**Uncrewed patrol and survey boat**

**Who and why**
- For harbour and reservoir authorities that patrol and survey sheltered water day and night without a crew.
- A mid-priced working boat, ten a year.

**Performance**
- 20 knots with 60 kg of survey gear carried on top, aft; 50 nautical miles at that speed.
- Stops and goes astern under remote control.
- Works near swimmers and weed: nothing that turns may be exposed under the hull. Draught at most 300 mm.

**Size and mass**
- Hull 3.3 m, to suit existing cradles; at most 4.0 m over everything, in any position of its gear.
- Beam at most 1.9 m; keel to highest tip at most 2.8 m, for the shed.
- At most 500 kg dry.

**Sensors and supply**
- Cameras ahead and to both sides, plus one steerable, all at least 1.2 m above the water.
- Carries the fleet's radar dome: 504 mm across, 278 mm high, four M8 threads at 142 x 233 mm.
- Weather station, radio links and lights.
- 12 V throughout.

**Loads and environment**
- Salt and fresh water, rain, slams of 3 g.
- 2.5 kN at any towing or mooring point; 2.7 kN at each lifting point.

**Safety**
- Stays afloat fully loaded with its working spaces flooded.
- Can be stopped by hand from outside, by radio, and by itself when the radio link is lost, whatever the computer does.
- If it carries fuel: ISO 10088 for the fuel system, ISO 8846 for electrics near it.

**Maker**
- A small sheet-metal and welding shop with some machining.
- No machine takes a finished hull, so nothing can be bored on it after joining.
- Ten boats a year won't pay for large moulds or press tools.

---

**Power and draught come first**

Twenty knots for 50 miles is 2.5 hours. A hull this small needs 25 to 30 kW at that speed, so batteries would have to hold about 70 kWh. At 150 Wh/kg that is over 450 kg, nearly the whole mass limit. Petrol does it with 42 L. I take a bought twin-cylinder marine engine: 44 N m at 6,500 rpm, or 30 kW.

An outboard is cheaper, but its propeller turns in the open below the keel and breaks both the safety rule and the 300 mm draught. So the engine drives a waterjet inside the hull, 1:1 through a rubber pin coupling.

The pump has a 150 mm bore and an 80 mm outlet. I reckon on 110 L/s, which leaves at 0.110/0.00503 = 21.9 m/s. At 20 knots (10.3 m/s) thrust is 110 x (21.9 - 10.3) = 1.28 kN. The loaded boat weighs about 450 kg, or 4.4 kN, so I have 29% of its weight against drag. A small planing hull wants a fifth to a quarter.

**A hull from flat sheet**

Moulded glass fibre would need a mould that ten boats a year don't repay. I draw the hull in surfaces that sheet can follow: flat bottom plates at 14 degrees of deadrise, a rolled forefoot, flat sides and folded bulges. All of it is laser-cut 5052-H32, with 4 mm in the bottom, 3 mm in sides and frames, and 2.5 mm in bulges and decks. The lower hull is 1.3 m wide. The bulges take the beam to 1.65 m and hold poured foam.

Half frames stand every 500 mm, with stringers and two 2 m engine bearers. A watertight bulkhead 2.0 m ahead of the transom parts the engine bay from the control bay. A second one at 2.6 m closes a crash compartment.

For the top I choose one wedge-shaped deckhouse, screwed down on sealant. A welded top with hatches alone would be stiffer, but engine, tank and harness are easier to fit in an open hull. Two gasketed hatches then serve daily work. The aft opening is 686 x 816 mm. The survey gear rides on that hatch, so a beam ahead of it, one behind and a carling on each side, all 100 mm deep, lead its load to the deckhouse's sides.

**A shaft line that can't be bored in place**

Welding moves things, and I can't machine the hull afterwards. So the pump plate gets its seat before welding, 0.6 mm wider than the housing. The front bearing and face seal sit in a bolted carrier that can shift 2.5 mm off its housing's axis. The bearing aligns itself, and shims of 1 to 7 mm set the seal's length.

The 316 shaft is 40 mm thick over most of the length between its bearings, for a first whirling speed estimated above 8,500 rpm. At 30 mm it would lose over a fifth of that and come close to the running speed. Two angular contact bearings in the stator's hub take the thrust.

Impeller and stator are investment cast, since twisted blades, and vanes shut between hub and ring, are slow to mill. Their seats are then turned. Housing, outlet and tail cone are turned from 6061. An acetal ring, 0.5 mm clear of the blades, takes the wear and can be renewed.

**Steering and going astern**

A nozzle swings 25 degrees each way on a ball-shaped outlet. At rest the pump passes a little less water and I expect 2.2 kN of thrust, so its side force is 2.2 x sin 25 = 0.93 kN. At 20 knots it is more: 110 x 21.9 x sin 25 = 1.02 kN. Acting about halfway along the 95 mm nozzle, that asks some 48 N m. The actuator gives 1,000 N on a 112 mm tiller, and still about 98 N m at full lock. Lock to lock takes 95 of its 100 mm stroke and 2.1 s.

Reversing the engine would need a gearbox, and the pump would push poorly backwards. A bucket drops behind the nozzle instead and turns the jet ahead, outboard and down. I size it for 4.2 kN. Its pivots lie 18 mm below the jet's axis, so that force gives 76 N m. The 1,500 N actuator gives about 116 N m with the bucket down and 90 raised. The water thrown down adds a moment that I can't settle on paper. It must be measured before release; if it takes more than the 40 N m left with the bucket down, pivot or actuator must change.

Both drives use the same rod, guide and bushes. Their motors stay dry inside the hull, and of each drive only the rod and its guide pass the pump plate.

**Eyes above the radar**

The radar stands on a folded pedestal, its dome's top 1,330 mm above the keel. An arch behind it carries the cameras, and the steerable one looks over the dome from 1,560. A single mast would be lighter, but the arch spreads six fixed cameras and three antennas, and its hollow legs carry the cables down. An all-round white light stands on it too, on a pole that lifts its lens over the antennas. The price is radar shadows: each leg hides about 14 degrees astern. The weather mast and a rod antenna hide a little more to starboard. I still have to ask the buyer whether the fleet can work with these gaps.

**Wiring, hoses and stopping**

Two 65 Ah batteries stand beside the bearers. The engine's 45 A generator covers the 26 A used under way, and a 55 W panel keeps the service battery charged at rest. Cables cross the bulkhead in entry plates and run aft through slots in the frames.

A stop button on the instrument bridge and a fail-safe radio receiver lie in series with the run relay, outside the computer. An isolator on deck cuts the main switch with the hatches shut. Our own board drives actuators, throttle and relays.

Cooling water is tapped from the jet's outlet through a strainer. The exhaust climbs to the roof before it falls to the transom, to keep following seas out. The folded tank breathes through a flame arrester on the roof, and a valve shuts the fuel line with the run relay.

**Building and servicing it**

The bottom plates go into a jig first, then intake, pump plate and transom, frames and bearers, sides, bulges and decks. After painting, the foam goes in. The pump is built on the bench and slides in from astern; its face seal and front bearing follow from inside. Engine, tank and electrics follow. For service the engine is moved out of the way first, and the pump then comes apart in the reverse order. The deckhouse comes down 100 mm to port of its seat and shifts in under the instrument bridge.

**Check against the brief**

- 20 knots with 60 kg: to be tested. If the boat comes out at the heavier count below, the thrust is 26% of her weight.
- 50 miles: to be tested. At 14 L/h, 42 L lasts 3 h, or 60 miles.
- Stopping and astern: to be tested; about 60% of the thrust is expected astern.
- Nothing turning exposed: met; the impeller lies behind a grille with 16 mm slots. How soon weed clogs them is to be tested.
- Draught 300 mm: to be tested; I expect 240.
- Hull 3.3 m: met. Over all: met, 3.61 m of 4.0 with the bucket down.
- Beam: met, 1.65 m of 1.9. Height: met, 2.52 m of 2.8 to the all-round light.
- Dry mass: estimated at 360 kg. A count of every piece comes nearer 415, still under 500; the first boat must be weighed.
- Cameras: met. The lowest, the steerable one, is about 1.3 m above the water, and at the full 300 mm of draught still 1.56 - 0.30 = 1.26 m, against 1.2.
- Radar: met; its pedestal is drilled for the four M8 at 142 x 233 mm. Weather station and links: met.
- 12 V throughout: open. The supply and all it feeds are 12 V, but the solar panel gives 6.6 V and power over Ethernet reaches the cameras at about 48 V. Either the buyer agrees to that, or panel and cameras must change.
- Lights: met, with a light bar ahead, two side lights and the all-round white light. Night patrols need a masthead and a stern light, and on a boat this short one all-round light, at least 1 m above the side lights, does for both. This one stands 1.6 m above them.
- Salt water and rain: to be tested; paint, gaskets and six zinc anodes are the means. Fresh water: open, since zinc crusts over there and stops protecting. Boats for reservoirs need magnesium anodes, which aren't in the model yet.
- Slams of 3 g: to be tested. With 60 kg on the hatch, beams 50 mm deep and carlings of 70 would leave an estimated 65 MPa at the roof's welds, about where softened 5052 begins to yield. So all of them are 100 deep, which adds 1.7 kg up high. Gear and hatch, 68 kg, press with 2.0 kN at 3 g. If the two beams carried all of it, spread over the opening's 686 mm, each would bend with 500 N x (509 - 172) mm = 169 N m. A plate of 3 x 100 mm has a section modulus of 5,000 mm³ and takes that at 34 MPa, without any help from the roof. The carlings see less. Over the sills the stern beam has room for only 24 mm. There 500 N x 36 mm = 18 N m would leave 60 MPa in the plate alone, so it needs the roof that is welded to it: with a 60 mm strip of that, the section modulus is about 590 mm³ and the stress about 30 MPa.
- Towing and mooring, 2.5 kN: to be proof-loaded; I estimate 53 MPa round the tow eyes.
- Lifting, 2.7 kN: all four points are to be proof-loaded. Two lugs under the fore hatch and the tow eyes, which are pulled sideways here, share the boat, 1.1 to 1.2 kN each at rest. Eye bolts would lose most of their rating that way, so the tow eyes are swivel lifting eyes, rated for 500 kg in any direction: 500 x 9.81 = 4.9 kN.
- Afloat when flooded: to be tested. I estimate 570 L of displacement against some 500 kg at the heavier count. With the engine bay full she floats bow up, not level.
- Stops: provided by hand, by radio and on loss of link; to be tested.
- Fuel and ignition standards: parts chosen to suit, installation to be tested.
- Mid-range price: not costed; parts and hours have to be priced first.

design.py (build123d, millimetres) builds the pieces and their assembly, and ends with product, the parts list, where each made piece names the folder of its shop programs. Its other words: bodies: what moves as one, the first standing still; joins: how the copies of a body hold; joints: a tree, each at 0 in the pose drawn; loops: pins that close a linkage; cables: drawn only; order: each copy with the way it comes from, and how far; show: about six seconds of the product at work; yearly: how many are made in a year; spec: the ratings, loads, sizes and flows of such a product; drives: what moves each axis; tools: tool points with their payload; balances: it walks, flies, swims or balances. Part 1 of 6:

FILE: design.py
"""Uncrewed patrol boat of 3.3 m: welded aluminium hull, petrol engine, waterjet. +x is port, +y aft, the transom at y = 0."""
from math import cos, radians, sin, sqrt, tan

from build123d import *


# ---------------------------------------------------------------- plate, marine aluminium 5052-H32
T_BOTTOM, T_SIDE, T_SKIN, T_LID, T_BRIDGE, T_LUG = 4, 3, 2.5, 4, 4, 10
PIPE_WALL = 3
ROOT_GAP = 0.7  # where a bend's end meets a seam
EDGE_BREAK = 0.3  # cut round the hatches, their openings, the grille and the ride plate, whose edges are drawn square
BEND_R = {T_SKIN: 3, T_SIDE: 4, T_BOTTOM: 5}
CLEAR = {3: 3.4, 4: 4.5, 5: 5.5, 6: 6.6, 8: 9, 10: 11, 16: 17.5}
CLINCH = {4: (5.4, 7.9, 2), 5: (6.4, 8.7, 2), 6: (8.7, 11, 4)}  # shank, body, height of self-clinching nuts
BLIND = {5: (9.5, 9, 7), 6: (11, 10.5, 8.5)}  # body, height, thread depth of those with a closed end
STUD_HOLE = 20.5  # for the hollow M20 x 1.5 studs of cameras, antennas and glands
BOSS_D, BOSS_H, BOSS_THREAD = 18, 22, 14  # blind M6 bosses, welded all round inside the shell

# ---------------------------------------------------------------- hull lines, to the inside of the plating
KEEL_Z, DEADRISE, SIDE_X = 8, 14, 647
FOREFOOT_Y, FOREFOOT_R, FOREFOOT_TURN, FOREFOOT_SWEEP, CHEEK_ANGLE = -2130, 1300, 32, 8.5, 45
CREASE_Y, CREASE_Z, FORE_SLOPE, DECK_SLOPE = -2840, 775, 16.5, 2
SOFFIT_Z, SOFFIT_SLOPE = 541, 0.9
BOW_KNUCKLE, SHOULDER_KNUCKLE, STERN_KNUCKLE = Vector(317, -3297, 605), Vector(774, -2993, 668), Vector(824, 0, 614)
BOW_TOP_Y, BOW_LOW_X, BOW_LOW_Y, SHOULDER_TOP_X, STERN_TOP_X, SHOULDER_LOW_X = -3240, 289, -3247, 736, 658, 715
BULKHEAD_Y, CRASH_Y, FRAME_YS = -2000, -2600, (-500, -1000, -1500)
BULKHEAD_FLANGE, WEB_GASKET_W, WEB_GASKET_T = 40, 20, 7  # the sponge is squeezed to the thickness of deck and sill
FRAME_WEB, FRAME_KNEE, LIMBER_R, LIMBER_YS = 70, 120, 14, (-40, -440, -940, -1440, -1940)
STRINGER_X, STRINGER_H, KEEL_WEB_H, KEEL_LIMBER_R, KEEL_LIMBER_YS = 440, 50, 25, 10, (-830, -1230, -1630)
BOW_EYE_X, BOW_EYE, BOW_EYE_AT, BOW_EYE_HOLE = 610, (230, 50), (36, 22), 18  # length and depth; its hole from the cheek and from the soffit
LIFT_X, LIFT_LAP, LIFT_AT, LIFT_R, LIFT_HOLE, SNIPE_R = 380, (90, 120), (12, 44), 32, 22, 6  # laps on soffit and crash bulkhead; its hole from their corner
BEARER_X, BEARER_Z, BEARER_FLANGE, BEARER_HOLE_X = 230, 134, 62, 196
SOFFIT_VENT = (325, -2660)  # open for welding, then plugged
POUR_D, POUR_Z, POUR_YS, FOAM_ENDS, FOAM_SKIN = 60, 690, (-250, -1250, -2300), (-6, -2700), 4
FOAM_BLOCK, FOAM_BEVEL = (400, 250, 350), 10  # its bevelled edges clear the welds at transom and chine

# ---------------------------------------------------------------- deckhouse; pairs are (x, distance up the slope from the deck's crease)
RIM = [(257, -267), (626, -14), (612, 6)]
HOUSE_NOSE = [(244, -215), (574, 3)]
HOUSE_FRONT_X, HOUSE_AFT_X, HOUSE_AFT_Y, PEAK = 573, 505, -60, (512, 795)
SILL_OUT, SILL_IN, SILL_END_Y, STERN_DECK, SILL_SCREW_OUT = 38, 28, -8, 90, 22
SILL_SCREW_YS = [-2650 + 360 * k for k in range(8)]
STERN_SCREW_XS, STERN_SCREW_Y = (-330, 0, 330), -32
RIM_SCREWS, DECK_SCREWS = [(218, -243), (274, -225), (430, -120), (576, -22)], [(659, -17), (702, -13)]
HATCH = [(226, -142), (502, 42), (468, 572)]
HATCH_OPENING = [(212, -102), (458, 62), (428, 528)]
HATCH_SCREWS = [(218, -123), (480, 52), (447, 551)]
AFT_HATCH_W, AFT_HATCH_L, AFT_HATCH_AT, HATCH_LAP = 770, 900, 1300, 42  # from the peak down the roof
GASKET_W, GASKET_T, GASKET, HATCH_STOP_D, THUMB_L = 12, 6, 4, 14, 16  # the lids seat on stops, with soft EPDM sponge (14 kPa) squeezed from GASKET_T to GASKET
ROOF_BEAM_YS, ROOF_BEAM_H = (-1478, -1240, -310), 100  # the carlings are as deep
CARLING_LAND, BEAM_TAPER, BEAM_PLAY = 4, 80, 10  # beside the aft hatch's opening; the stern beam's taper, and its play between the decks
HANDLE_PITCH, HANDLE_H, HANDLE_D, HANDLE_AT, AFT_HANDLE_AT = 240, 72, 26, (426, 280), (300, 65)
PANEL_W, PANEL_L, PANEL_AT, PANEL_T, CELL, CELL_PITCH, CELL_CORNER = 668, 536, 248, 2, 158, 162, 11
PANEL_SCREW, PANEL_LEAD = (321, 255), (0, 256)
BAR_L, BAR_H, BAR_DEPTH, BAR_FOOT, BAR_RISE, BAR_CAP = 816, 72, 66, (327, 712), (34, 55), (12, 2)
BAR_PLATE, BAR_LEAD, BAR_FOOT_W = [(468, 578), (456, 790)], (400, 764), 30
LED_PITCH, SPOT_LEDS, FLOOD_L, FLUTE_PITCH = 26, 22, 104, 9  # spot reflectors in the middle, a fluted flood section at each end
SIDE_LIGHT_Y, SIDE_LIGHT_Z, SIDE_LIGHT_D = -2285, 876, 84
RADAR_Y, RADAR_Z, RADAR_D, RADAR_H, RADAR_PAN, RADAR_BOLTS = -1538, 1052, 504, 278, 46, (142, 233)
PEDESTAL_W, PEDESTAL_L, PEDESTAL_FOOT, PEDESTAL_SCREWS = 350, 320, 36, (394, 260)
FILLER_AT, FILLER_HOLE, RADAR_GLAND_X, TANK_VENT_AT, FIRE_PORT_AT = (300, -1360), 50.5, 22, (-300, -1360), (-446, -1100)
SEAM_SCREW_IN, SEAM_SCREW_ENDS, TAB_W = 14, 16, 32

# ---------------------------------------------------------------- arch and instrument bridge
ARCH_TOP, BEAM_FLOOR, ARCH_X, ARCH_FRONT_Y, ARCH_BACK_Y = 1814, 1676, 309, -1066, -790
ARCH_LEAN, ARCH_RAKE, ARCH_BACK_RAKE, LEG_DEPTH = 11, 21, 37, 58
COVER_SCREW_XS, COVER_SCREW_EDGE, WINDOW = (-294, -147, 0, 147, 294), 13, (560, 94)
CAMERA_X, CAMERA_YS, CAMERA_Z, CAMERA_D, EYE_R, EYE_AT = 256, (-985, -862), 1748, 112, 44, 50
DOME_Y, DOME_D, DOME_BASE, DOME_EYE, DOME_R = -890, 126, 68, 106, 48
LINK_ANTENNA_AT, WHIP_AT, GNSS_AT = (-236, -1018), (214, -968), (262, -826)
TOP_LIGHT_AT, TOP_LIGHT_H = (0, -1000), 700  # its lens clears the whip antenna's tip
LEG_HOLE_AT, BEAM_HOLE_AT, LEG_HOLE_D = (457, -620), (306, -800), 44
BRIDGE_X, BRIDGE_W, BRIDGE_Z, BRIDGE_FRONT_Y, BRIDGE_BACK_Y, BRIDGE_LIP = -632, 200, 1080, -2108, -1500, 30
BRIDGE_CHIN, BRIDGE_LEG, BRIDGE_CHIN_X, BRIDGE_SCREW_AT, STOP_AT = (-2195, 975), (-700, -615), -545, (96, 16), (58, 32)
FORE_GUSSET, AFT_GUSSET = (165, 40), (130, 30)  # their lengths on the deck and under the bridge's top
ISOLATOR_AT, PANEL_HOLE = (-622, -2270), 22.5  # 22 mm panel hole to IEC 60947-5-1
MAST_Y, MAST_D, MAST_L, MAST_FOOT_D, MAST_FOOT_H, MAST_PCD, CLAMP_ANGLE = -2010, 32, 180, 76, 30, 60, 45
ROD_ANTENNA_AT, BRIDGE_BUSH_Y, MAST_PLUG_Z, MAST_PLUG_L = (-600, -1555), -1872, 20, 56
DECK_GLANDS = [(-615, -1850 + 50 * k) for k in range(3)]

# ---------------------------------------------------------------- waterjet; stations run aft from the pump plate
JET_Z, PUMP_Y, PUMP_PLATE_T, PUMP_BORE, TIP_GAP, PUMP_PCD = KEEL_Z + 130, -200, 25, 150, 0.5, 200
TUNNEL_W, TUNNEL_Z, RIDE_W, RIDE_SCREW_X, RIDE_SCREW_YS = 282, 280, 364, 166, (-180, -115, -50)
DUCT, RAMP_KNEE_Y, RAMP_ANGLE, RAMP_R, LIP_Y, DUCT_LAND = 160, -375, 27, 400, -400, 6
FAIRING_L, MOUTH_R = 90, 5  # four fairings take the square duct to an octagon, and a bell mouth takes that into the bore
GRILLE_W, GRILLE_YS, GRILLE_SCREW_X, GRILLE_SCREW_YS, GRILLE_SLOT, GRILLE_SLOT_XS = 236, (-800, -310), 104, (-770, -555, -340), 16, (22, 46, 70)
GRILLE_ROWS, GRILLE_TIE = 4, 12
HOUSING_D, RING_D, RING_L, SPIGOT, SPIGOT_PLAY, RING_LOCK_AT = 176, 160, 94, 4, 0.1, 20
SEAT_PLAY = 0.6  # round the housing in the pump plate, whose seat is finished before welding; sealant fills it
STATOR_AT, STATOR_L, STATOR_D, LUG_D, LUG_AT, LUG_L = 90, 84, 168, 26, 60, 12
VANE_LEAD, VANE_TAIL, VANE_CLOCK, VANE_FILLET = (-12, 25), (8, 77), 30, 2  # (across, station): they meet the swirl at 42 degrees
STATOR_WAIST, SPIGOT_L = 170, 8  # as cast, between its turned spigots
VANES, VANE_T, HUB_D, HUB_AT, CONE_L, CONE_PCD, CONE_SEAT = 6, 6, 76, 8, 44, 64, 8
IMPELLER_AT, IMPELLER_L, IMPELLER_HUB, IMPELLER_NOSE, NOSE_L, PULLER_PCD = 6, 88, 60, 44, 14, 48
BLADES, BLADE_WRAP, BLADE_PITCH, BLADE_AT, BLADE_FILLET, BLADE_T = 3, 105, 90, 48, 3, (2, 4, 5.5, 6, 6, 5.5, 4.5, 3)  # thick from the leading edge aft
# This pitch takes about 44 N m at 6500 rpm: 110 L/s through the outlet, 2.2 kN of thrust at rest and 1.1 kN at 23 knots.
SHAFT_D, IMPELLER_BORE, IMPELLER_PLAY, JOURNAL_D, STUB_D = 40, 28, 0.04, 25, 24  # the shaft's first whirling speed is over 8500 rpm
SHAFT_FRONT, STUB_L, SHAFT_THREAD, SHAFT_END = -570, 38, 146, 178
BEARING, BEARING_AT = (JOURNAL_D, 52, 15), 117  # two 7205 B back to back take all the thrust, 3.5 kN for 1000 h
FRONT_BEARING_W, FRONT_BEARING_AT = 18, -524  # a self-aligning 2205: it tilts 1.5 degrees, and floats in its bore
SLEEVE_D, SLEEVE_FLANGE, SEAL_D, SEAL_W, SEAL_LEAD_IN = 35, (40, 3), 47, 7, 1.5
SLEEVE_LEAD_IN, SLEEVE_GROUND = (3.5, 5), 0.08  # on the diameter and along it, to ISO 6194; the track is ground so far under size, and chromed up to h11
FACE_SEAL, FACE_SEAL_AT, FACE_SEAT_L = (30, 45, 42.5), -496, 11  # EN 12756 for a shaft of 30: shaft, cup and fitted length
CUP_PRESS, SEAT_GRIP = 0.08, 0.4  # on the diameter: the steel cup of its head in the carrier, the rubber cup of its seat on the shaft
SEAL_SHIM = (42, 4)  # a pack of 1 to 7 behind the seat, chosen by measuring from the housing's face to the shaft's shoulder, sets the fitted length
KEY_W, KEY_H, KEY_DEPTH, HUB_KEY_DEPTH, IMPELLER_KEY, COUPLING_KEY = 8, 7, 4, 3.3, (50, 50), (-552, 28)  # DIN 6885: middle, length
KEYSEAT_W, KEYWAY_W = KEY_W - 0.02, KEY_W + 0.06  # P9 in the shaft, D10 in the impeller, which slides over its key
TUBE_D, TUBE_WALL, TUBE_ENDS, BRACKET_AT = 60, 5, (-446, -260), -464
SEAL_HOUSING_D, SEAL_HOUSING_AT, SEAL_HOUSING_L, SEAL_CHAMBER, SEAL_FLANGE = 90, -497, 65, 58, (104, 22)
CARRIER_PCD, CARRIER_FLANGE, CARRIER_THREAD, CARRIER_FLOAT, CARRIER_WASHER = 86, 10, 16, 2.5, (6.4, 17, 3)  # it can be set so far off the housing's axis, to where the shaft runs free
FLUSH_AT, FLUSH_THREAD, FLUSH_JET = 11, 15, 2  # 2.5 L/min of strained water at 2 bar
OUTLET_D, OUTLET_FLANGE_D, OUTLET_FLANGE, OUTLET_CONE, OUTLET_WALL, BALL_AT, BALL_R, BALL_END, BALL_FLAT = 80, 224, 26, 81, 6, 118, 60, 28, 57.7
NOZZLE_D, NOZZLE_FRONT, NOZZLE_RING, NOZZLE_L, NOZZLE_THROAT, NOZZLE_EXIT, NOZZLE_PLAY, STEER = 146, 14, 30, 95, 104, 86, 0.5, 25
BUSH_BORE, BUSH_D, BUSH_FLANGE, BUSH_LIP, END_PLAY, EYE_D = 14, 18, 22, 1.5, 0.25, 30
PIVOT_L, PIVOT_PLAY, PIVOT_HEAD, PIVOT_HOLE = 12, 0.2, (20, 2), 8.4  # a steel sleeve on an M8 bolt; pressing the bush in takes half of the play
ROD_X, ROD_D, ROD_L, TONGUE, TONGUE_L, ROD_THREAD, GUIDE_D, GUIDE_OUT, GUIDE_SEAT = 112, 16, 212, 8, 34, 16, 25, 12, (34, 3)
STEER_LINK, BUCKET_LINK = 163, 140
BUCKET_Y, BUCKET_DROP, BUCKET_SWING, CRANK_R, BUCKET_TILT = 64, 18, 70, 84, 22  # lowered, its floor and roof rise aft by the tilt
BUCKET_ENDS, BUCKET_FLOOR, BUCKET_H, SPLITTER_AT, FORK_ENDS, FORK_W = (150, 224), -91, 112, 156, (112, 202), 22  # from the pivot, along the floor and square to it
SCOOP_R, SCOOP_LIP, SCOOP_IN, SCOOP_OUT = 70, 10, 20, 130  # each half of the jet leaves ahead, outboard and down, and passes under the hull: 60% of the thrust astern
ACTUATOR_L, ACTUATOR_SCREWS, ACTUATOR_THREAD, MOTOR_X, MOTOR_D, RAM_L, STROKE = 250, 58, 15, 46, 50, 60, 100
BUTTON_ANODE, TILLER_ANODE_AT, CHEEK_ANODE_AT = (36, 14, 7), (-80, 0), (60, -25)  # diameter, height and the seat under its screw; all three lie under the waterline

# ---------------------------------------------------------------- engine bay and control bay
ENGINE_Y, ENGINE_FEET, MOUNT_D, MOUNT_H, FOOT_T = -853, (-70, -390), 50, 30, 12  # the crank moves 0.5 in a slam of 3 g, and 1.2 at 1 g sideways
SHIM, MOUNT_HOLE = 2, 14  # the engine is aligned by peeling its shims, and by moving its mounts in these holes
COUPLING_D, COUPLING_BOSS, COUPLING_HUB, COUPLING_GAP, COUPLING_RING, COUPLING_PCD, COUPLING_PIN = 122, 54, 36, 40, 28, 96, 12
THROTTLE_AT, THROTTLE_SWING, SERVO_SEAT, SERVO_SCREWS = (-170, -70, 290), 80, 46, 56
TANK_Y, TANK_W, TANK_L, TANK_H, TANK_FOOT, TANK_NECK_AT, TANK_PUMP_AT, NECK_D, PUMP_FLANGE_PCD = -1665, 440, 400, 270, 32, (140, 150), (-110, 125), 38, 90  # 100 clear of the engine; neck and pump within an arm's reach of the aft hatch
NECK_L, NECK_DIP = 85, 35
VENT_NECK, VENT_NECK_AT, VENT_DIP, BLEED_D = (16, 2, 63), (-110, -20), 23, 2  # a bore of 12, to ISO 10088; the fuel stops at its mouth, and leaves 7% of the tank for warming
FILTER_AT, FILTER_SCREWS, FILTER_PORTS = (30, 120), 96, (50, 112)  # its barbs' reach and height
FUEL_PUMP_HOLE, FUEL_GASKET_T, FUEL_GASKET = 60, 2, 1.7  # free and squeezed
SILENCER_Y, SILENCER_FEET, STRAINER_AT, STRAINER_SCREWS = -400, 240, (100, 660), 108
BILGE_PUMPS_AT, BILGE_SCREWS, BILGE_PUMP_H, BILGE_SPOUT = ((138, -660), (42, -2075)), 96, 112, 30  # to starboard: beside the intake, and in the control bay
PICK_UP_AT, PICK_UP_H, KEEL_OUT = (140, -830), 20, (-190, 560)  # to starboard: its foot reaches down to the keel ahead of the intake, the bay's lowest place
EXHAUST_AT, EXHAUST_D, EXHAUST_CREST, BILGE_OUTS, BILGE_OUT_D, OUTLET_TUBE_L = (-90, 470), 50, 850, [(-250, 560), (-310, 560)], 25, 70
VENT_AT, VENT_D, VENT_SCREWS, DRAIN_AT, ANODE_AT, ANODE_SCREWS, TOW_EYE_AT = (470, 720), 76, 104, (180, 72), (330, 150), 80, (620, 680)
DRAIN_SOCKET, ANODE_STRAP, PUMP_ANODE = (28, 16), 4, (23, 7, 32, 8)  # the pump's anode: its two radii, its length, and the seat under its screw
TOW_PAD_H = 140
TRAY_L, TRAY_X, TRAY_LIP, TRAY_LAP, BATTERY, BATTERY_Y, BATTERY_X, MAT_T, STRAP_W, STRAP_FOOT = 380, 500, 40, 34, (167, 350, 179), -750, 370, 4, 50, 36
BATTERY_PLAY, BATTERY_FUSE_H, EARTH_TERMINAL_H = 2, 30, 14
BOX, BOX_Y, BOX_WALL, BOX_LID, BOX_FEET = (460, 280, 120), -2790, 4, 20, (490, 220)
BOARD, BOARD_T, BOARD_AT, BOARD_HOLES, STANDOFF_H = (140, 100), 1.6, (125, 10), [(x, y) for x in (-64, 0, 64) for y in (44, -44)], 8
SOCKET_H = 9
SOCKETS = {"steering": (-34, 42), "supply": (0, 35), "bucket": (34, 42), "throttle": (-49, -43), "relays": (-22, -43), "stop": (13, -43), "engine": (29, -43), "computer": (47, -43), "weather": (58, -26),
           "radio": (-58, -26)}
COMPUTER_AT, SWITCH_AT, RECEIVER_AT, COMPUTER_H, ROUTER_H, RECEIVER_H, FIN_PITCH, FIN_H = (-110, -55), (-110, 55), (108, -88), 50, 34, 34, 12, 10
TRANSIT, TRANSIT_SCREWS, TRANSIT_PITCH, TRANSIT_BORE, TRANSIT_AT = (170, 44), 200, 20, 11, (330, 640)
MAIN_SWITCH_AT, FUSES_AT, CHARGER_AT, UNIT_SCREWS = (150, 700), (0, 700), (-150, 700), 100
MAIN_SWITCH, FUSES, CHARGER, UNIT_H, UNIT_BACK = (100, 45), (170, 40), (100, 36), 124, 12
CABLE_HOLE_AT, CABLE_HOLE = (606, 640), (40, 130)

X, Y, Z = Vector(1, 0, 0), Vector(0, 1, 0), Vector(0, 0, 1)
ON_END = (Align.CENTER, Align.CENTER, Align.MIN)
HANGING = (Align.CENTER, Align.CENTER, Align.MAX)
FLIP = Rot(180, 0, 0)


# ================================================================ lofting
def sind(angle):
    return sin(radians(angle))


def cosd(angle):
    return cos(radians(angle))


def tand(angle):
    return tan(radians(angle))


def buttock(x):
    """The plane at x, seen from port: its own x is the boat's y, its own y the boat's z."""
    return Plane.YZ.offset(x)


def station(y):
    """The plane at y, seen from ahead: its own x is the boat's x, its own y the boat's z."""
    return Plane.XZ.offset(-y)


def level(z):
    return Plane.XY.offset(z)


def facing(a, b, c, outward):
    """The plane through three points, with its own x from a to b."""
    normal = (b - a).cross(c - a)
    return Plane(a, x_dir=b - a, z_dir=normal if normal.dot(outward) > 0 else -normal)


def reverse(plane):
    return Plane(plane.origin, x_dir=plane.x_dir, z_dir=-plane.z_dir)


def meet(a, b, c):
    """The point that three planes share."""
    normals = [p.z_dir for p in (a, b, c)]
    terms = [normals[(k + 1) % 3].cross(normals[(k + 2) % 3]) * p.z_dir.dot(p.origin) for k, p in enumerate((a, b, c))]
    return (terms[0] + terms[1] + terms[2]) / normals[0].dot(normals[1].cross(normals[2]))


def over(plane, x, y):
    """The point of a sloping plane that lies plumb over x, y."""
    return meet(plane, buttock(x), station(y))


def point(plane, x, y, z=0):
    return plane.origin + plane.x_dir * x + plane.y_dir * y + plane.z_dir * z


def flat(plane, *points):
    """Points in a plane's own x and y."""
    return [((p - plane.origin).dot(plane.x_dir), (p - plane.origin).dot(plane.y_dir)) for p in points]


def stbd(p):
    return Vector(-p.X, p.Y, p.Z)


def both(port):
    """A port half outline or pattern, and its starboard half after it."""
    return [*port, *(stbd(p) if isinstance(p, Vector) else (-p[0], p[1]) for p in reversed(port))]


def grid(width, length, x=0, y=0):
    return [(x + i * width / 2, y + j * length / 2) for i in (1, -1) for j in (1, -1)]


def ring(diameter, count, start=0):
    return [(diameter / 2 * cosd(start + 360 * k / count), diameter / 2 * sind(start + 360 * k / count)) for k in range(count)]


def pair(plane, t):
    """The places of a flat plate to port and, turned over, to starboard."""
    return [plane.location, Plane(stbd(plane.origin + plane.z_dir * t), x_dir=stbd(plane.x_dir), z_dir=-stbd(plane.z_dir)).location]


def mirrored(plane):
    """The starboard twin of a plane, facing outward as it does."""
    return Plane(stbd(plane.origin), x_dir=-stbd(plane.x_dir), z_dir=stbd(plane.z_dir))


def spots(plane, points, z=0, turn=Rot()):
    return [plane.location * Pos(x, y, z) * turn for x, y in points]


def clipped(corners, origin, way):
    """What lies of a polygon beyond origin, along way."""
    kept = []
    for a, b in zip(corners, [*corners[1:], corners[0]]):
        da, db = (a - origin).dot(way), (b - origin).dot(way)
        if da >= -1e-6:
            kept.append(a)
        if min(da, db) < -1e-6 and max(da, db) > 1e-6:
            kept.append(a + (b - a) * (da / (da - db)))
    return kept


def butted(corners, normal, t, *walls, gap=0):
    """A plate's outline, cut back until its square edges stand clear in front of each wall."""
    for wall in walls:
        corners = clipped(corners, wall.origin + wall.z_dir * (gap + max(0, -t * normal.dot(wall.z_dir))), wall.z_dir)
    return corners


def folded(t, *facets, radius=None):
    """A folded sheet. Each facet is (corners, outward) or (corners, outward, parent); its first two corners lie on the bend to its parent, the facet before unless named."""
    radius = radius or BEND_R[t]
    normals = [facing(*f[0][:3], f[1]).z_dir for f in facets]
    outlines, bends, faces = [list(f[0]) for f in facets], [], []
    for k, facet in list(enumerate(facets))[1:]:
        parent, (a, b) = facet[2] if len(facet) > 2 else k - 1, facet[0][:2]
        along, ways = (b - a).normalized(), []
        for i in (parent, k):
            way = normals[i].cross(along)
            ways.append(way if sum((p - a).dot(way) for p in facets[i][0]) > 0 else -way)
        reach = radius if ways[1].dot(normals[parent]) < 0 else radius + t
        setback = reach * tand(normals[parent].get_angle(normals[k]) / 2)
        for i, way in zip((parent, k), ways):
            outlines[i] = clipped(outlines[i], a + way * setback, way)
        bends.append((parent, k, a, along, ways, reach, setback))
    for parent, k, a, along, ways, reach, setback in bends:
        starts, spans = [a + way * setback for way in ways], []
        for i, start, way in zip((parent, k), starts, ways):
            on_bend = [(p - a).dot(along) for p in outlines[i] if abs((p - start).dot(way)) < 1e-5]
            spans.append([min(on_bend), max(on_bend)])
        for end, inner in enumerate((max, min)):  # a flange narrower than its parent ends square
            if abs(spans[0][end] - spans[1][end]) > 5 * t:
                spans[0][end] = spans[1][end] = inner(spans[0][end], spans[1][end])
        inward = (ways[0] + ways[1]).normalized()
        crown = a + inward * (sqrt(reach**2 + setback**2) - reach)
        low, high = min(s[0] for s in spans) - t, max(s[1] for s in spans) + t
        face = Face.extrude(Edge.make_three_point_arc(*(p + along * low for p in (starts[0], crown, starts[1]))), along * (high - low))
        for end, way in enumerate((along, -along)):
            p, q = (start + along * span[end] for start, span in zip(starts, spans))
            face = face.split(facing(p, q, p + inward, way)).faces()[0]
        faces.append(face)
    faces = [Face(Wire.make_polygon(outline)) for outline in outlines] + faces
    shell = Shell(faces)
    first = min(shell.faces(), key=lambda f: (f.center() - faces[0].center()).length)
    return Solid.thicken(shell, t if first.normal_at().dot(normals[0]) > 0 else -t)


def holes(diameter, points):
    """Round holes in the sketch at hand."""
    with Locations(*points):
        Circle(diameter / 2, mode=Mode.SUBTRACT)


def pierce(diameter, places, depth=12):
    """Holes through the wall at each place of the part at hand."""
    with Locations(*places):
        Cylinder(diameter / 2, 2 * depth, mode=Mode.SUBTRACT)


def bore(diameter, depth, places):
    """Blind holes from each place down its own z."""
    with Locations(*places):
        Cylinder(diameter / 2, depth, align=HANGING, mode=Mode.SUBTRACT)


def section(*profile):
    """The half section (radius, z) of a round piece, ready to revolve."""
    with BuildSketch(Plane.XZ) as half:
        Polygon(*profile, align=None)
    return half.sketch


# ================================================================ the planes of the plating, facing outward, and their corners to port
CENTRE, TRANSOM, SIDE = buttock(0), station(0), buttock(SIDE_X)
BOTTOM = Plane((0, 0, KEEL_Z), x_dir=-Y, z_dir=(sind(DEADRISE), 0, -cosd(DEADRISE)))
FORE = Plane((0, CREASE_Y, CREASE_Z), x_dir=X, z_dir=(0, -sind(FORE_SLOPE), cosd(FORE_SLOPE)))
DECK = Plane((0, CREASE_Y, CREASE_Z), x_dir=X, z_dir=(0, -sind(DECK_SLOPE), cosd(DECK_SLOPE)))
SOFFIT = Plane((0, 0, SOFFIT_Z), x_dir=X, z_dir=(0, sind(SOFFIT_SLOPE), -cosd(SOFFIT_SLOPE)))
SHOULDER_TOP, STERN_TOP, BOW_LOW = point(DECK, SHOULDER_TOP_X, 0), over(DECK, STERN_TOP_X, 0), over(SOFFIT, BOW_LOW_X, BOW_LOW_Y)
CAP_UPPER = facing(SHOULDER_KNUCKLE, SHOULDER_TOP, BOW_KNUCKLE, X)
CAP_LOWER = facing(BOW_KNUCKLE, SHOULDER_KNUCKLE, BOW_LOW, X)
BOW_TOP, SHOULDER_LOW = meet(CAP_UPPER, FORE, station(BOW_TOP_Y)), meet(CAP_LOWER, SOFFIT, buttock(SHOULDER_LOW_X))
BULGE_LOWER = facing(SHOULDER_KNUCKLE, STERN_KNUCKLE, SHOULDER_LOW, X)
BULGE_FLANK = facing(SHOULDER_TOP, STERN_KNUCKLE, SHOULDER_KNUCKLE, X)
STERN_LOW = meet(BULGE_LOWER, SOFFIT, TRANSOM)

# The forefoot is rolled about a line that sweeps aft toward the chine.
UP_THE_VEE = Vector(cosd(DEADRISE), 0, sind(DEADRISE))
ROLL_AXIS = UP_THE_VEE * cosd(FOREFOOT_SWEEP) + Y * sind(FOREFOOT_SWEEP)
ROLL_AHEAD = UP_THE_VEE * sind(FOREFOOT_SWEEP) - Y * cosd(FOREFOOT_SWEEP)
ROLL_CENTRE = Vector(0, FOREFOOT_Y, KEEL_Z) - BOTTOM.z_dir * FOREFOOT_R


def forefoot(turn):
    """The plane that touches the forefoot so many degrees up its roll."""
    outward = BOTTOM.z_dir * cosd(turn) + ROLL_AHEAD * sind(turn)
    return Plane(ROLL_CENTRE + outward * FOREFOOT_R, x_dir=ROLL_AXIS, z_dir=outward)


def on_forefoot(turn, x):
    start = forefoot(turn).origin
    return start + ROLL_AXIS * ((x - start.X) / ROLL_AXIS.X)


def forefoot_z(x, y):
    """The height of the rolled plate over x, y: the highest of the planes that touch it."""
    return max(over(forefoot(k / 4), x, y).Z for k in range(4 * FOREFOOT_TURN))


def vee(x):
    return KEEL_Z + abs(x) * tand(DEADRISE)


RAKE, SIDE_FOOT = forefoot(FOREFOOT_TURN), on_forefoot(FOREFOOT_TURN, SIDE_X)
CHEEK = Plane(SIDE_FOOT, x_dir=Z, z_dir=(cosd(CHEEK_ANGLE), -sind(CHEEK_ANGLE), 0))
UNDER_SOFFIT = SOFFIT.offset(T_SKIN)

SILL, HOUSE_FRONT = DECK.offset(T_SKIN), FORE.offset(T_SKIN)
SILL_TOP = SILL.offset(T_SKIN)
HOUSE_TOE, HOUSE_PEAK, HOUSE_HEEL = meet(SILL_TOP, HOUSE_FRONT, buttock(HOUSE_FRONT_X)), point(HOUSE_FRONT, *PEAK), over(SILL_TOP, HOUSE_AFT_X, HOUSE_AFT_Y)
HOUSE_SIDE = facing(HOUSE_TOE, HOUSE_HEEL, HOUSE_PEAK, X)
ROOF = Plane((0, HOUSE_PEAK.Y, HOUSE_PEAK.Z), x_dir=X, z_dir=X.cross(HOUSE_HEEL - HOUSE_PEAK))
ROOF_TOP = ROOF.offset(T_SKIN)
FORE_LID = HOUSE_FRONT.offset(T_SKIN + GASKET)
AFT_LID = Plane(point(ROOF_TOP, 0, AFT_HATCH_AT, GASKET), x_dir=X, z_dir=ROOF.z_dir)


def house_x(y):
    """The half breadth of the deckhouse at its foot."""
    return meet(HOUSE_SIDE, SILL_TOP, station(y)).X


ARCH_OUT = Plane((ARCH_X, 0, ARCH_TOP), x_dir=Y, z_dir=(cosd(ARCH_LEAN), 0, sind(ARCH_LEAN)))
ARCH_IN = reverse(ARCH_OUT.offset(-LEG_DEPTH))
ARCH_FRONT = Plane((0, ARCH_FRONT_Y, ARCH_TOP), x_dir=X, z_dir=(0, -cosd(ARCH_RAKE), -sind(ARCH_RAKE)))
ARCH_BACK = Plane((0, ARCH_BACK_Y, ARCH_TOP), x_dir=-X, z_dir=(0, cosd(ARCH_BACK_RAKE), sind(ARCH_BACK_RAKE)))
UNDER_BEAM = reverse(level(BEAM_FLOOR - T_SKIN))
BEAM_FACE = (ARCH_TOP - BEAM_FLOOR) / cosd(ARCH_RAKE)
BRIDGE_TOP = level(BRIDGE_Z + T_BRIDGE)
BRIDGE_FACE = facing(Vector(BRIDGE_X, *BRIDGE_CHIN), Vector(0, *BRIDGE_CHIN), Vector(0, BRIDGE_FRONT_Y, BRIDGE_Z), -Y)

JET = Plane((0, PUMP_Y, JET_Z), x_dir=-X, z_dir=Y)  # its own z runs aft along the shaft, its own y up
DUCT_Y = PUMP_Y - PUMP_PLATE_T
RAMP = Plane((0, RAMP_KNEE_Y, JET_Z + DUCT / 2), x_dir=X, z_dir=(0, -sind(RAMP_ANGLE), cosd(RAMP_ANGLE)))
RAMP_FOOT = [meet(BOTTOM, RAMP.offset(T_BOTTOM), buttock(x)) for x in (0, DUCT / 2)]
LIP = facing(Vector(0, LIP_Y, KEEL_Z), Vector(1, LIP_Y, KEEL_Z), Vector(0, DUCT_Y, JET_Z - DUCT / 2 - T_BOTTOM), Z)
OUTLET_AT = STATOR_AT + STATOR_L - SPIGOT
STAND_OFF = BUSH_LIP + END_PLAY
STEER_Y = PUMP_Y + OUTLET_AT + BALL_AT
NOZZLE_FLAT = BALL_FLAT + STAND_OFF + T_LUG
TILLER_TOP = JET_Z + NOZZLE_FLAT + T_LUG
ROD_Z = TILLER_TOP - TONGUE / 2
BUCKET_LINK_X = ROD_X + TONGUE / 2 + STAND_OFF
CHEEK_X = BUCKET_LINK_X + T_LUG + STAND_OFF
LUG_X = CHEEK_X + T_LUG + STAND_OFF
BUCKET_PIVOT = Vector(0, BUCKET_Y, JET_Z - BUCKET_DROP)
BUCKET = Plane(BUCKET_PIVOT, x_dir=(0, cosd(BUCKET_TILT + BUCKET_SWING), sind(BUCKET_TILT + BUCKET_SWING)), z_dir=X)  # raised; its own x runs along the floor
CRANK = (-CRANK_R * sind(BUCKET_SWING / 2), CRANK_R * cosd(BUCKET_SWING / 2))
CRANK_PIN = BUCKET_PIVOT + Vector(0, *CRANK)
STEER_ROD_Y, BUCKET_ROD_Y = STEER_Y - STEER_LINK, CRANK_PIN.Y - sqrt(BUCKET_LINK**2 - (CRANK_PIN.Z - ROD_Z) ** 2)

# ---------------------------------------------------------------- hole patterns that two pieces share
RIM_HOLES = [*both(RIM_SCREWS), (0, RIM_SCREWS[0][1])]
FOREDECK_HOLES, WING_HOLES = [*both(RIM_SCREWS[:1]), RIM_HOLES[-1]], RIM_SCREWS[1:] + DECK_SCREWS
SILL_HOLES = flat(DECK, *(over(DECK, house_x(y) + SILL_SCREW_OUT, y) for y in SILL_SCREW_YS))
STERN_HOLES = flat(DECK, *(over(DECK, x, STERN_SCREW_Y) for x in STERN_SCREW_XS))
HATCH_HOLES = [*both(HATCH_SCREWS), (0, HATCH_SCREWS[2][1])]
AFT_HATCH_HOLES = [(i * (AFT_HATCH_W - HATCH_LAP) / 6, j * (AFT_HATCH_L - HATCH_LAP) / 6) for i in (-3, -1, 1, 3) for j in (-3, -1, 1, 3) if 3 in (abs(i), abs(j))]
HANDLE_HOLES, AFT_HANDLE_HOLES = grid(2 * HANDLE_AT[0], HANDLE_PITCH, 0, HANDLE_AT[1]), grid(2 * AFT_HANDLE_AT[0], HANDLE_PITCH, 0, AFT_HANDLE_AT[1])
PANEL_HOLES = grid(2 * PANEL_SCREW[0], 2 * PANEL_SCREW[1], 0, PANEL_AT)
COVER_HOLES = [(x, y) for x in COVER_SCREW_XS for y in (-COVER_SCREW_EDGE, COVER_SCREW_EDGE - BEAM_FACE)]
FRONT_CAMERAS = both([(CAMERA_X, -BEAM_FACE / 2)])
END_CAMERAS = flat(ARCH_OUT, *(meet(ARCH_OUT, station(y), level(CAMERA_Z)) for y in CAMERA_YS))
RADAR_ON_ROOF = flat(ROOF, over(ROOF, 0, RADAR_Y))[0]
PEDESTAL_HOLES, RADAR_GLANDS = grid(*PEDESTAL_SCREWS, *RADAR_ON_ROOF), both([(RADAR_GLAND_X, RADAR_ON_ROOF[1])])
SEAM = (SHOULDER_TOP - SHOULDER_KNUCKLE).length
CAP_SIDE = 1 if flat(CAP_UPPER, BOW_KNUCKLE)[0][1] > 0 else -1
SEAM_HOLES = [(u, CAP_SIDE * SEAM_SCREW_IN) for u in (SEAM_SCREW_ENDS + 6, SEAM / 2, SEAM - SEAM_SCREW_ENDS - 6)]
RIDE_HOLES = flat(BOTTOM, *(over(BOTTOM, RIDE_SCREW_X, y) for y in RIDE_SCREW_YS))
GRILLE_HOLES = flat(BOTTOM, *(over(BOTTOM, GRILLE_SCREW_X, y) for y in GRILLE_SCREW_YS))
MOUNT_HOLES = [(BEARER_HOLE_X, ENGINE_Y + y) for y in ENGINE_FEET]
TANK_HOLES = [(BEARER_HOLE_X, TANK_Y + j * (TANK_L + TANK_FOOT) / 2 + j * 2) for j in (1, -1)]
SILENCER_HOLES = [(BEARER_HOLE_X, SILENCER_Y + j * SILENCER_FEET / 2) for j in (1, -1)]
VENT_HOLES = [hole for x, z in both([VENT_AT]) for hole in grid(VENT_SCREWS, VENT_SCREWS, x, z)]
ANODE_HOLES = [(x + i * ANODE_SCREWS / 2, z) for x, z in both([ANODE_AT]) for i in (1, -1)]
TRANSIT_HOLES = [(x + i * TRANSIT_SCREWS / 2, z) for x, z in both([TRANSIT_AT]) for i in (1, -1)]
UNIT_HOLES = [(x, z + j * UNIT_SCREWS / 2) for x, z in (MAIN_SWITCH_AT, FUSES_AT, CHARGER_AT) for j in (1, -1)]
BOX_FLOOR = Plane(over(SOFFIT, 0, BOX_Y), x_dir=X, z_dir=-SOFFIT.z_dir)
TRAY_Z, STRAP_X, STRAP_H = vee(STRINGER_X + T_BOTTOM) + STRINGER_H + T_SIDE, BATTERY[0] / 2 + BATTERY_PLAY, MAT_T + BATTERY[2] + GASKET
STRAP_HOLES = both([(STRAP_X + T_SIDE + STRAP_FOOT * 0.6, 0)])
STRAINER_HOLES = [(STRAINER_AT[0] + i * STRAINER_SCREWS / 2, STRAINER_AT[1]) for i in (1, -1)]
MAST_SCREWS, PUMP_BOLTS, CONE_SCREWS, CARRIER_SCREWS = ring(MAST_PCD, 3, -90), ring(PUMP_PCD, 4, 45), ring(CONE_PCD, 3), ring(CARRIER_PCD, 4, 45)
MAST_HOLES = [(BRIDGE_X + x, MAST_Y + y) for x, y in MAST_SCREWS]
BRIDGE_SCREWS = [Plane(point(BRIDGE_FACE, side * (BRIDGE_W / 2 + T_BRIDGE), BRIDGE_SCREW_AT[0], -BRIDGE_SCREW_AT[1]), z_dir=X * side).location for side in (1, -1)]
GUIDE_HOLES = both([(ROD_X, ROD_Z - JET_Z)])
ACTUATOR_HOLES = grid(2 * ROD_X, ACTUATOR_SCREWS, 0, ROD_Z - JET_Z)
COOLING_ELBOW_AT, COOLING_TAP, COOLING_Z = (0, -175), (14, 111.5), 263  # the tap: station and radius on the outlet's flange
BEAM_SWITCH, BEAM_SWITCH_AT, BEAM_SWITCH_SCREWS = (170, 70, 30), (0, -785), 140
BEAM_SWITCH_HOLES = [(i * BEAM_SWITCH_SCREWS / 2, BEAM_SWITCH_AT[1]) for i in (1, -1)]


# ================================================================ hull
def make_bottom_plate():
    corners = [over(BOTTOM, 0, BULKHEAD_Y), *RAMP_FOOT, meet(BOTTOM, LIP, buttock(DUCT / 2)), over(BOTTOM, 0, LIP_Y), over(BOTTOM, 0, PUMP_Y),
               over(BOTTOM, TUNNEL_W / 2, PUMP_Y), over(BOTTOM, TUNNEL_W / 2, 0), over(BOTTOM, SIDE_X, 0), over(BOTTOM, SIDE_X, BULKHEAD_Y)]
    with BuildPart() as plate:
        with BuildSketch():
            Polygon(*flat(BOTTOM, *corners), align=None)
            holes(CLEAR[6], RIDE_HOLES + GRILLE_HOLES)
        extrude(amount=T_BOTTOM)
    return plate.part


def make_bow_plate():
    """The rolled forefoot to port."""
    start, crown, end = (forefoot(turn).origin - ROLL_AXIS * SIDE_X for turn in (0, FOREFOOT_TURN / 2, FOREFOOT_TURN))
    roll = Face.extrude(Edge.make_three_point_arc(start, crown, end), ROLL_AXIS * 3 * SIDE_X).split(CENTRE).faces()[0].split(reverse(SIDE)).faces()[0]
    run = Face(Wire.make_polygon([over(BOTTOM, 0, BULKHEAD_Y), over(BOTTOM, SIDE_X, BULKHEAD_Y), on_forefoot(0, SIDE_X), on_forefoot(0, 0)]))
    rake = Face(Wire.make_polygon([on_forefoot(FOREFOOT_TURN, 0), SIDE_FOOT, meet(RAKE, CHEEK, UNDER_SOFFIT), meet(RAKE, CENTRE, UNDER_SOFFIT)]))
    shell = Shell([run, roll, rake])
    with BuildPart() as plate:
        add(Solid.thicken(shell, T_BOTTOM if shell.faces()[0].normal_at().Z < 0 else -T_BOTTOM))
    return plate.part


def make_bow_plate_stbd():
    return mirror(make_bow_plate(), Plane.YZ)


def make_side_plate():
    roll = flat(SIDE, *(on_forefoot(turn, SIDE_X) for turn in (0, FOREFOOT_TURN / 2, FOREFOOT_TURN)))
    with BuildPart() as plate:
        with BuildSketch():
            with BuildLine():
                ThreePointArc(*roll)
                Polyline(roll[2], *flat(SIDE, over(DECK, SIDE_X, SIDE_FOOT.Y), over(DECK, SIDE_X, 0), over(BOTTOM, SIDE_X, 0)), roll[0])
            make_face()
            holes(POUR_D, [(y, POUR_Z) for y in POUR_YS])
        extrude(amount=T_SIDE)
    return plate.part


def make_bow_cheek():
    corners = [SIDE_FOOT, over(UNDER_SOFFIT, SIDE_X, SIDE_FOOT.Y), meet(RAKE, CHEEK, UNDER_SOFFIT)]
    with BuildPart() as plate:
        with BuildSketch():
            Polygon(*flat(CHEEK, *butted(corners, CHEEK.z_dir, T_SIDE, UNDER_SOFFIT)), align=None)
        extrude(amount=T_SIDE)
    return plate.part


def make_transom():
    corners = [over(BOTTOM, TUNNEL_W / 2, 0), over(BOTTOM, SIDE_X, 0), over(SOFFIT, SIDE_X, 0), STERN_LOW, STERN_KNUCKLE, STERN_TOP + Z * T_SKIN]
    with BuildPart() as plate:
        with BuildSketch():
            Polygon(*flat(TRANSOM, *both(corners)), align=None)
            with Locations((0, 0)):
                RectangleRounded(TUNNEL_W, 2 * TUNNEL_Z, BEND_R[T_BOTTOM], mode=Mode.SUBTRACT)
            holes(VENT_D, both([VENT_AT]))
            holes(CLEAR[5], VENT_HOLES)
            holes(CLEAR[6], ANODE_HOLES)
            holes(STUD_HOLE, both([DRAIN_AT]))
            holes(CLEAR[16], both([TOW_EYE_AT]))
            holes(EXHAUST_D + 0.4, [EXHAUST_AT])
            holes(BILGE_OUT_D + 0.4, [*BILGE_OUTS, KEEL_OUT])
        extrude(amount=T_BOTTOM)
    return plate.part


def make_boss():
    """Tapped from its z = 0. Over a hole in the shell it takes a screw from outside; turned over, it carries a unit."""
    with BuildPart() as boss:
        Cylinder(BOSS_D / 2, BOSS_H, align=ON_END)
        bore(6, BOSS_THREAD, [Pos() * FLIP])
        bore(5, BOSS_THREAD + 3, [Pos() * FLIP])
    return boss.part


def make_drain_socket():
    """Tapped M20 x 1.5 for the plug."""
    return tube(DRAIN_SOCKET[0], (DRAIN_SOCKET[0] - 20) / 2, DRAIN_SOCKET[1])


def make_tow_pad():
    """Backs a tow eye, and leads its pull into the side plate."""
    with BuildPart() as pad:
        with BuildSketch():
            RectangleRounded(2 * (SIDE_X - TOW_EYE_AT[0]), TOW_PAD_H, 8)
            holes(CLEAR[16], [(0, 0)])
        extrude(amount=T_LUG)
    return pad.part


def make_bow_eye():
    """A knee between cheek and soffit, out to the shoulder's edge. Each takes a mooring line, and the two a bridle for tow or winch."""
    (length, depth), root = BOW_EYE, meet(CHEEK.offset(T_SIDE), buttock(BOW_EYE_X), UNDER_SOFFIT)
    y, z, tip = root.Y, root.Z, over(UNDER_SOFFIT, 0, root.Y - length)
    with BuildPart() as eye:
        with BuildSketch() as outline:
            Polygon((y, z), (tip.Y, tip.Z), (tip.Y, tip.Z - T_BOTTOM), (y - BOW_EYE_AT[0] - BOW_EYE_HOLE, z - depth + T_BOTTOM), (y, z - depth), align=None)
            fillet(outline.vertices().sort_by(Axis.X)[2], 40)
            holes(BOW_EYE_HOLE, [(y - BOW_EYE_AT[0], z - BOW_EYE_AT[1])])
            holes(2 * SNIPE_R, [(y, z)])
        extrude(amount=T_LUG)
    return eye.part


def make_lifting_lug():
    """Hooked over the crash bulkhead, under the fore hatch. With the two tow eyes they hang the boat level under a lifting beam, whose slings reach them through the open hatch."""
    (ahead, down), (y, z), toe = LIFT_LAP, (CRASH_Y, over(SOFFIT, 0, CRASH_Y).Z), over(SOFFIT, 0, CRASH_Y - LIFT_LAP[0]).Z
    eye_y, eye_z = y + LIFT_AT[0], z + LIFT_AT[1]
    with BuildPart() as lug:
        with BuildSketch() as outline:
            Polygon((y, z), (y, z - down), (y + T_LUG, z - down), (eye_y + LIFT_R, z), (eye_y + LIFT_R, eye_z + LIFT_R), (eye_y - LIFT_R, eye_z + LIFT_R), (y - ahead, toe + T_LUG), (y - ahead, toe), align=None)
            fillet(outline.vertices().group_by(Axis.Y)[-1], LIFT_R - 2)
            holes(LIFT_HOLE, [(eye_y, eye_z)])
            holes(2 * SNIPE_R, [(y, z)])
        extrude(amount=T_LUG)
    return lug.part


def make_bow_soffit():
    """The underside of the bow cap and the top of the crash compartment; the control box stands on it."""
    corners = [over(SOFFIT, SIDE_X, CRASH_Y), meet(SOFFIT, CAP_LOWER, SIDE), BOW_LOW]
    with BuildPart() as plate:
        with BuildSketch():
            Polygon(*flat(SOFFIT, *both(corners)), align=None)
            holes(CLINCH[6][0], flat(SOFFIT, *(point(BOX_FLOOR, *foot) for foot in grid(*BOX_FEET))))
            holes(STUD_HOLE, flat(SOFFIT, over(SOFFIT, *SOFFIT_VENT)))
        extrude(amount=T_SKIN)
    return plate.part


def make_upper_bulge():
    with BuildPart() as bulge:
        add(folded(T_SKIN, ([SHOULDER_TOP, STERN_KNUCKLE, STERN_TOP], X), ([SHOULDER_TOP, STERN_KNUCKLE, SHOULDER_KNUCKLE], X)))
    return bulge.part


def make_upper_bulge_stbd():
    return mirror(make_upper_bulge(), Plane.YZ)


def make_lower_bulge():
    outside = SIDE_X + T_SIDE
    low = SHOULDER_LOW + (STERN_LOW - SHOULDER_LOW).normalized() * ROOT_GAP
    soffit = [low, STERN_LOW, over(SOFFIT, outside, 0), over(SOFFIT, outside, SIDE_FOOT.Y - 1), over(SOFFIT, SIDE_X, SIDE_FOOT.Y - 1), meet(SOFFIT, CAP_LOWER, SIDE)]
    with BuildPart() as bulge:
        add(folded(T_SKIN, ([SHOULDER_KNUCKLE, STERN_KNUCKLE, STERN_LOW, low], X), (soffit, -Z)))
    return bulge.part


def make_lower_bulge_stbd():
    return mirror(make_lower_bulge(), Plane.YZ)

def make_nose():
    knuckle = [BOW_KNUCKLE, stbd(BOW_KNUCKLE)]
    with BuildPart() as nose:
        add(folded(T_SKIN, ([*knuckle, stbd(BOW_TOP), BOW_TOP], -Y), ([*knuckle, stbd(BOW_LOW), BOW_LOW], -Y)))
    return nose.part


def make_shoulder():
    knuckle = [BOW_KNUCKLE, SHOULDER_KNUCKLE]
    with BuildPart() as shoulder:
        add(folded(T_SKIN, ([*knuckle, SHOULDER_TOP, BOW_TOP], X), ([*knuckle, SHOULDER_LOW, BOW_LOW], X)))
        pierce(CLEAR[6], spots(CAP_UPPER, SEAM_HOLES), T_SKIN)
    return shoulder.part


def make_shoulder_stbd():
    return mirror(make_shoulder(), Plane.YZ)


SEAM_TAB = CAP_UPPER.offset(-T_SKIN)


def make_seam_tab():
    """Welded to the bulge, it takes the screws that draw the bow cap to its seam."""
    corners = [point(SEAM_TAB, u, CAP_SIDE * v) for u, v in ((10, -5), (SEAM - 10, -5), (SEAM - 10, TAB_W), (10, TAB_W))]
    with BuildPart() as tab:
        with BuildSketch():
            Polygon(*flat(SEAM_TAB, *butted(corners, SEAM_TAB.z_dir, T_SKIN, reverse(BULGE_FLANK), reverse(FORE), reverse(CAP_LOWER))), align=None)
            holes(CLINCH[6][0], SEAM_HOLES)
        extrude(amount=T_SKIN)
    return tab.part


def make_foredeck():
    with BuildPart() as deck:
        with BuildSketch():
            Polygon(*both([HOUSE_NOSE[0], *flat(FORE, BOW_TOP)]), align=None)
            holes(CLINCH[6][0], FOREDECK_HOLES)
        extrude(amount=T_SKIN)
    return deck.part


def make_foredeck_wing():
    """Its seam with the foredeck runs from the deckhouse's corner to the bow's."""
    (toe_x, toe), (heel_x, heel) = HOUSE_NOSE
    with BuildPart() as wing:
        with BuildSketch():
            Polygon((toe_x, toe), *flat(FORE, BOW_TOP, SHOULDER_TOP), (heel_x - (heel_x - toe_x) * heel / (heel - toe), 0), align=None)
            holes(CLINCH[6][0], WING_HOLES)
        extrude(amount=T_SKIN)
    return wing.part


def deck_edge(plane, y, beyond):
    return over(plane, house_x(y) + beyond, y)


def side_deck(*fittings):
    with BuildPart() as deck:
        with BuildSketch():
            Polygon(*flat(DECK, SHOULDER_TOP, STERN_TOP, deck_edge(DECK, 0, -SILL_IN), deck_edge(DECK, CREASE_Y, -SILL_IN)), align=None)
            holes(CLINCH[6][0], SILL_HOLES)
            for diameter, (x, y) in fittings:
                holes(diameter, flat(DECK, over(DECK, -x, y)))
        extrude(amount=T_SKIN)
    return deck.part


def make_side_deck():
    return side_deck()


def make_side_deck_stbd():
    return side_deck((PANEL_HOLE, ISOLATOR_AT), *((STUD_HOLE, at) for at in DECK_GLANDS))


def make_stern_deck():
    with BuildPart() as deck:
        with BuildSketch():
            Polygon(*flat(DECK, *both([deck_edge(DECK, -STERN_DECK, -SILL_IN), deck_edge(DECK, 0, -SILL_IN)])), align=None)
            holes(CLINCH[6][0], STERN_HOLES)
        extrude(amount=T_SKIN)
    return deck.part


def frame(y):
    """A half frame from the engine bearer to the deck, with a notch for the stringer, limber holes and a cable way."""
    inner, top, web = BEARER_X + T_BOTTOM, over(DECK, 0, y - T_SIDE).Z, SIDE_X - FRAME_WEB
    with BuildPart() as plate:
        with BuildSketch():
            Polygon((inner, vee(inner)), (SIDE_X, vee(SIDE_X)), (SIDE_X, top), (house_x(y) - SILL_IN, top), (web - 10, top - FRAME_KNEE),
                    (web - 10, vee(web) + FRAME_WEB + FRAME_KNEE), (web - FRAME_KNEE, vee(web - FRAME_KNEE) + FRAME_WEB + 20), (inner, BEARER_Z - 10), align=None)
            with Locations((STRINGER_X + T_BOTTOM / 2, vee(STRINGER_X + T_BOTTOM))):
                Rectangle(T_BOTTOM + 0.4, 2 * STRINGER_H + 1, mode=Mode.SUBTRACT)
            holes(2 * LIMBER_R, [(inner, vee(inner)), (SIDE_X, vee(SIDE_X))])
            with Locations(CABLE_HOLE_AT):
                SlotOverall(CABLE_HOLE[1], CABLE_HOLE[0], rotation=90, mode=Mode.SUBTRACT)
        extrude(amount=T_SIDE)
    return plate.part


def make_aft_frame():
    return frame(FRAME_YS[0])


def make_middle_frame():
    return frame(FRAME_YS[1])


def make_fore_frame():
    return frame(FRAME_YS[2])


def make_bulkhead():
    """Watertight, between the engine bay and the control bay. Its flange laps under both decks, and carries the gasket between them."""
    top, rim = (both([over(DECK.offset(-T_SIDE), SIDE_X, y)]) for y in (BULKHEAD_Y, BULKHEAD_Y + BULKHEAD_FLANGE))
    foot = [Vector(x, BULKHEAD_Y, vee(x)) for x in (-SIDE_X, 0, SIDE_X)]
    with BuildPart() as plate:
        add(folded(T_SIDE, ([*top, *foot], -Y), ([*top, *rim[::-1]], Z)))
        with BuildSketch(station(BULKHEAD_Y)), Locations(*both([TRANSIT_AT])):
            RectangleRounded(*TRANSIT, 8)
        extrude(amount=T_SIDE, mode=Mode.SUBTRACT)
        pierce(CLINCH[5][0], spots(station(BULKHEAD_Y), TRANSIT_HOLES + UNIT_HOLES))
        pierce(BILGE_OUT_D + 0.4, spots(station(BULKHEAD_Y), BILGE_OUTS[1:]))
    return plate.part


WEB_GASKET_Y = BULKHEAD_Y + (BULKHEAD_FLANGE + BEND_R[T_SIDE]) / 2


def make_web_gasket():
    with BuildPart() as strip:
        with BuildSketch():
            Rectangle(2 * (house_x(WEB_GASKET_Y + WEB_GASKET_W / 2) - SILL_IN), WEB_GASKET_W)
        extrude(amount=WEB_GASKET_T)
    return strip.part


def make_crash_bulkhead():
    y = CRASH_Y - T_SIDE
    foot, top = [(x, forefoot_z(x, y) + 0.2) for x in (0, SIDE_X / 2, SIDE_X)], over(UNDER_SOFFIT, 0, y).Z
    with BuildPart() as plate:
        with BuildSketch():
            with BuildLine():
                ThreePointArc(*foot)
                ThreePointArc(*((-x, z) for x, z in foot))
                Polyline(foot[2], (SIDE_X, top), (-SIDE_X, top), (-SIDE_X, foot[2][1]))
            make_face()
        extrude(amount=T_SIDE)
    return plate.part


def make_stringer():
    with BuildPart() as bar:
        with BuildSketch():
            Rectangle(-BULKHEAD_Y, STRINGER_H, align=(Align.MAX, Align.MIN))
            holes(2 * LIMBER_R, [(y, 0) for y in LIMBER_YS])
        extrude(amount=T_BOTTOM)
    return bar.part
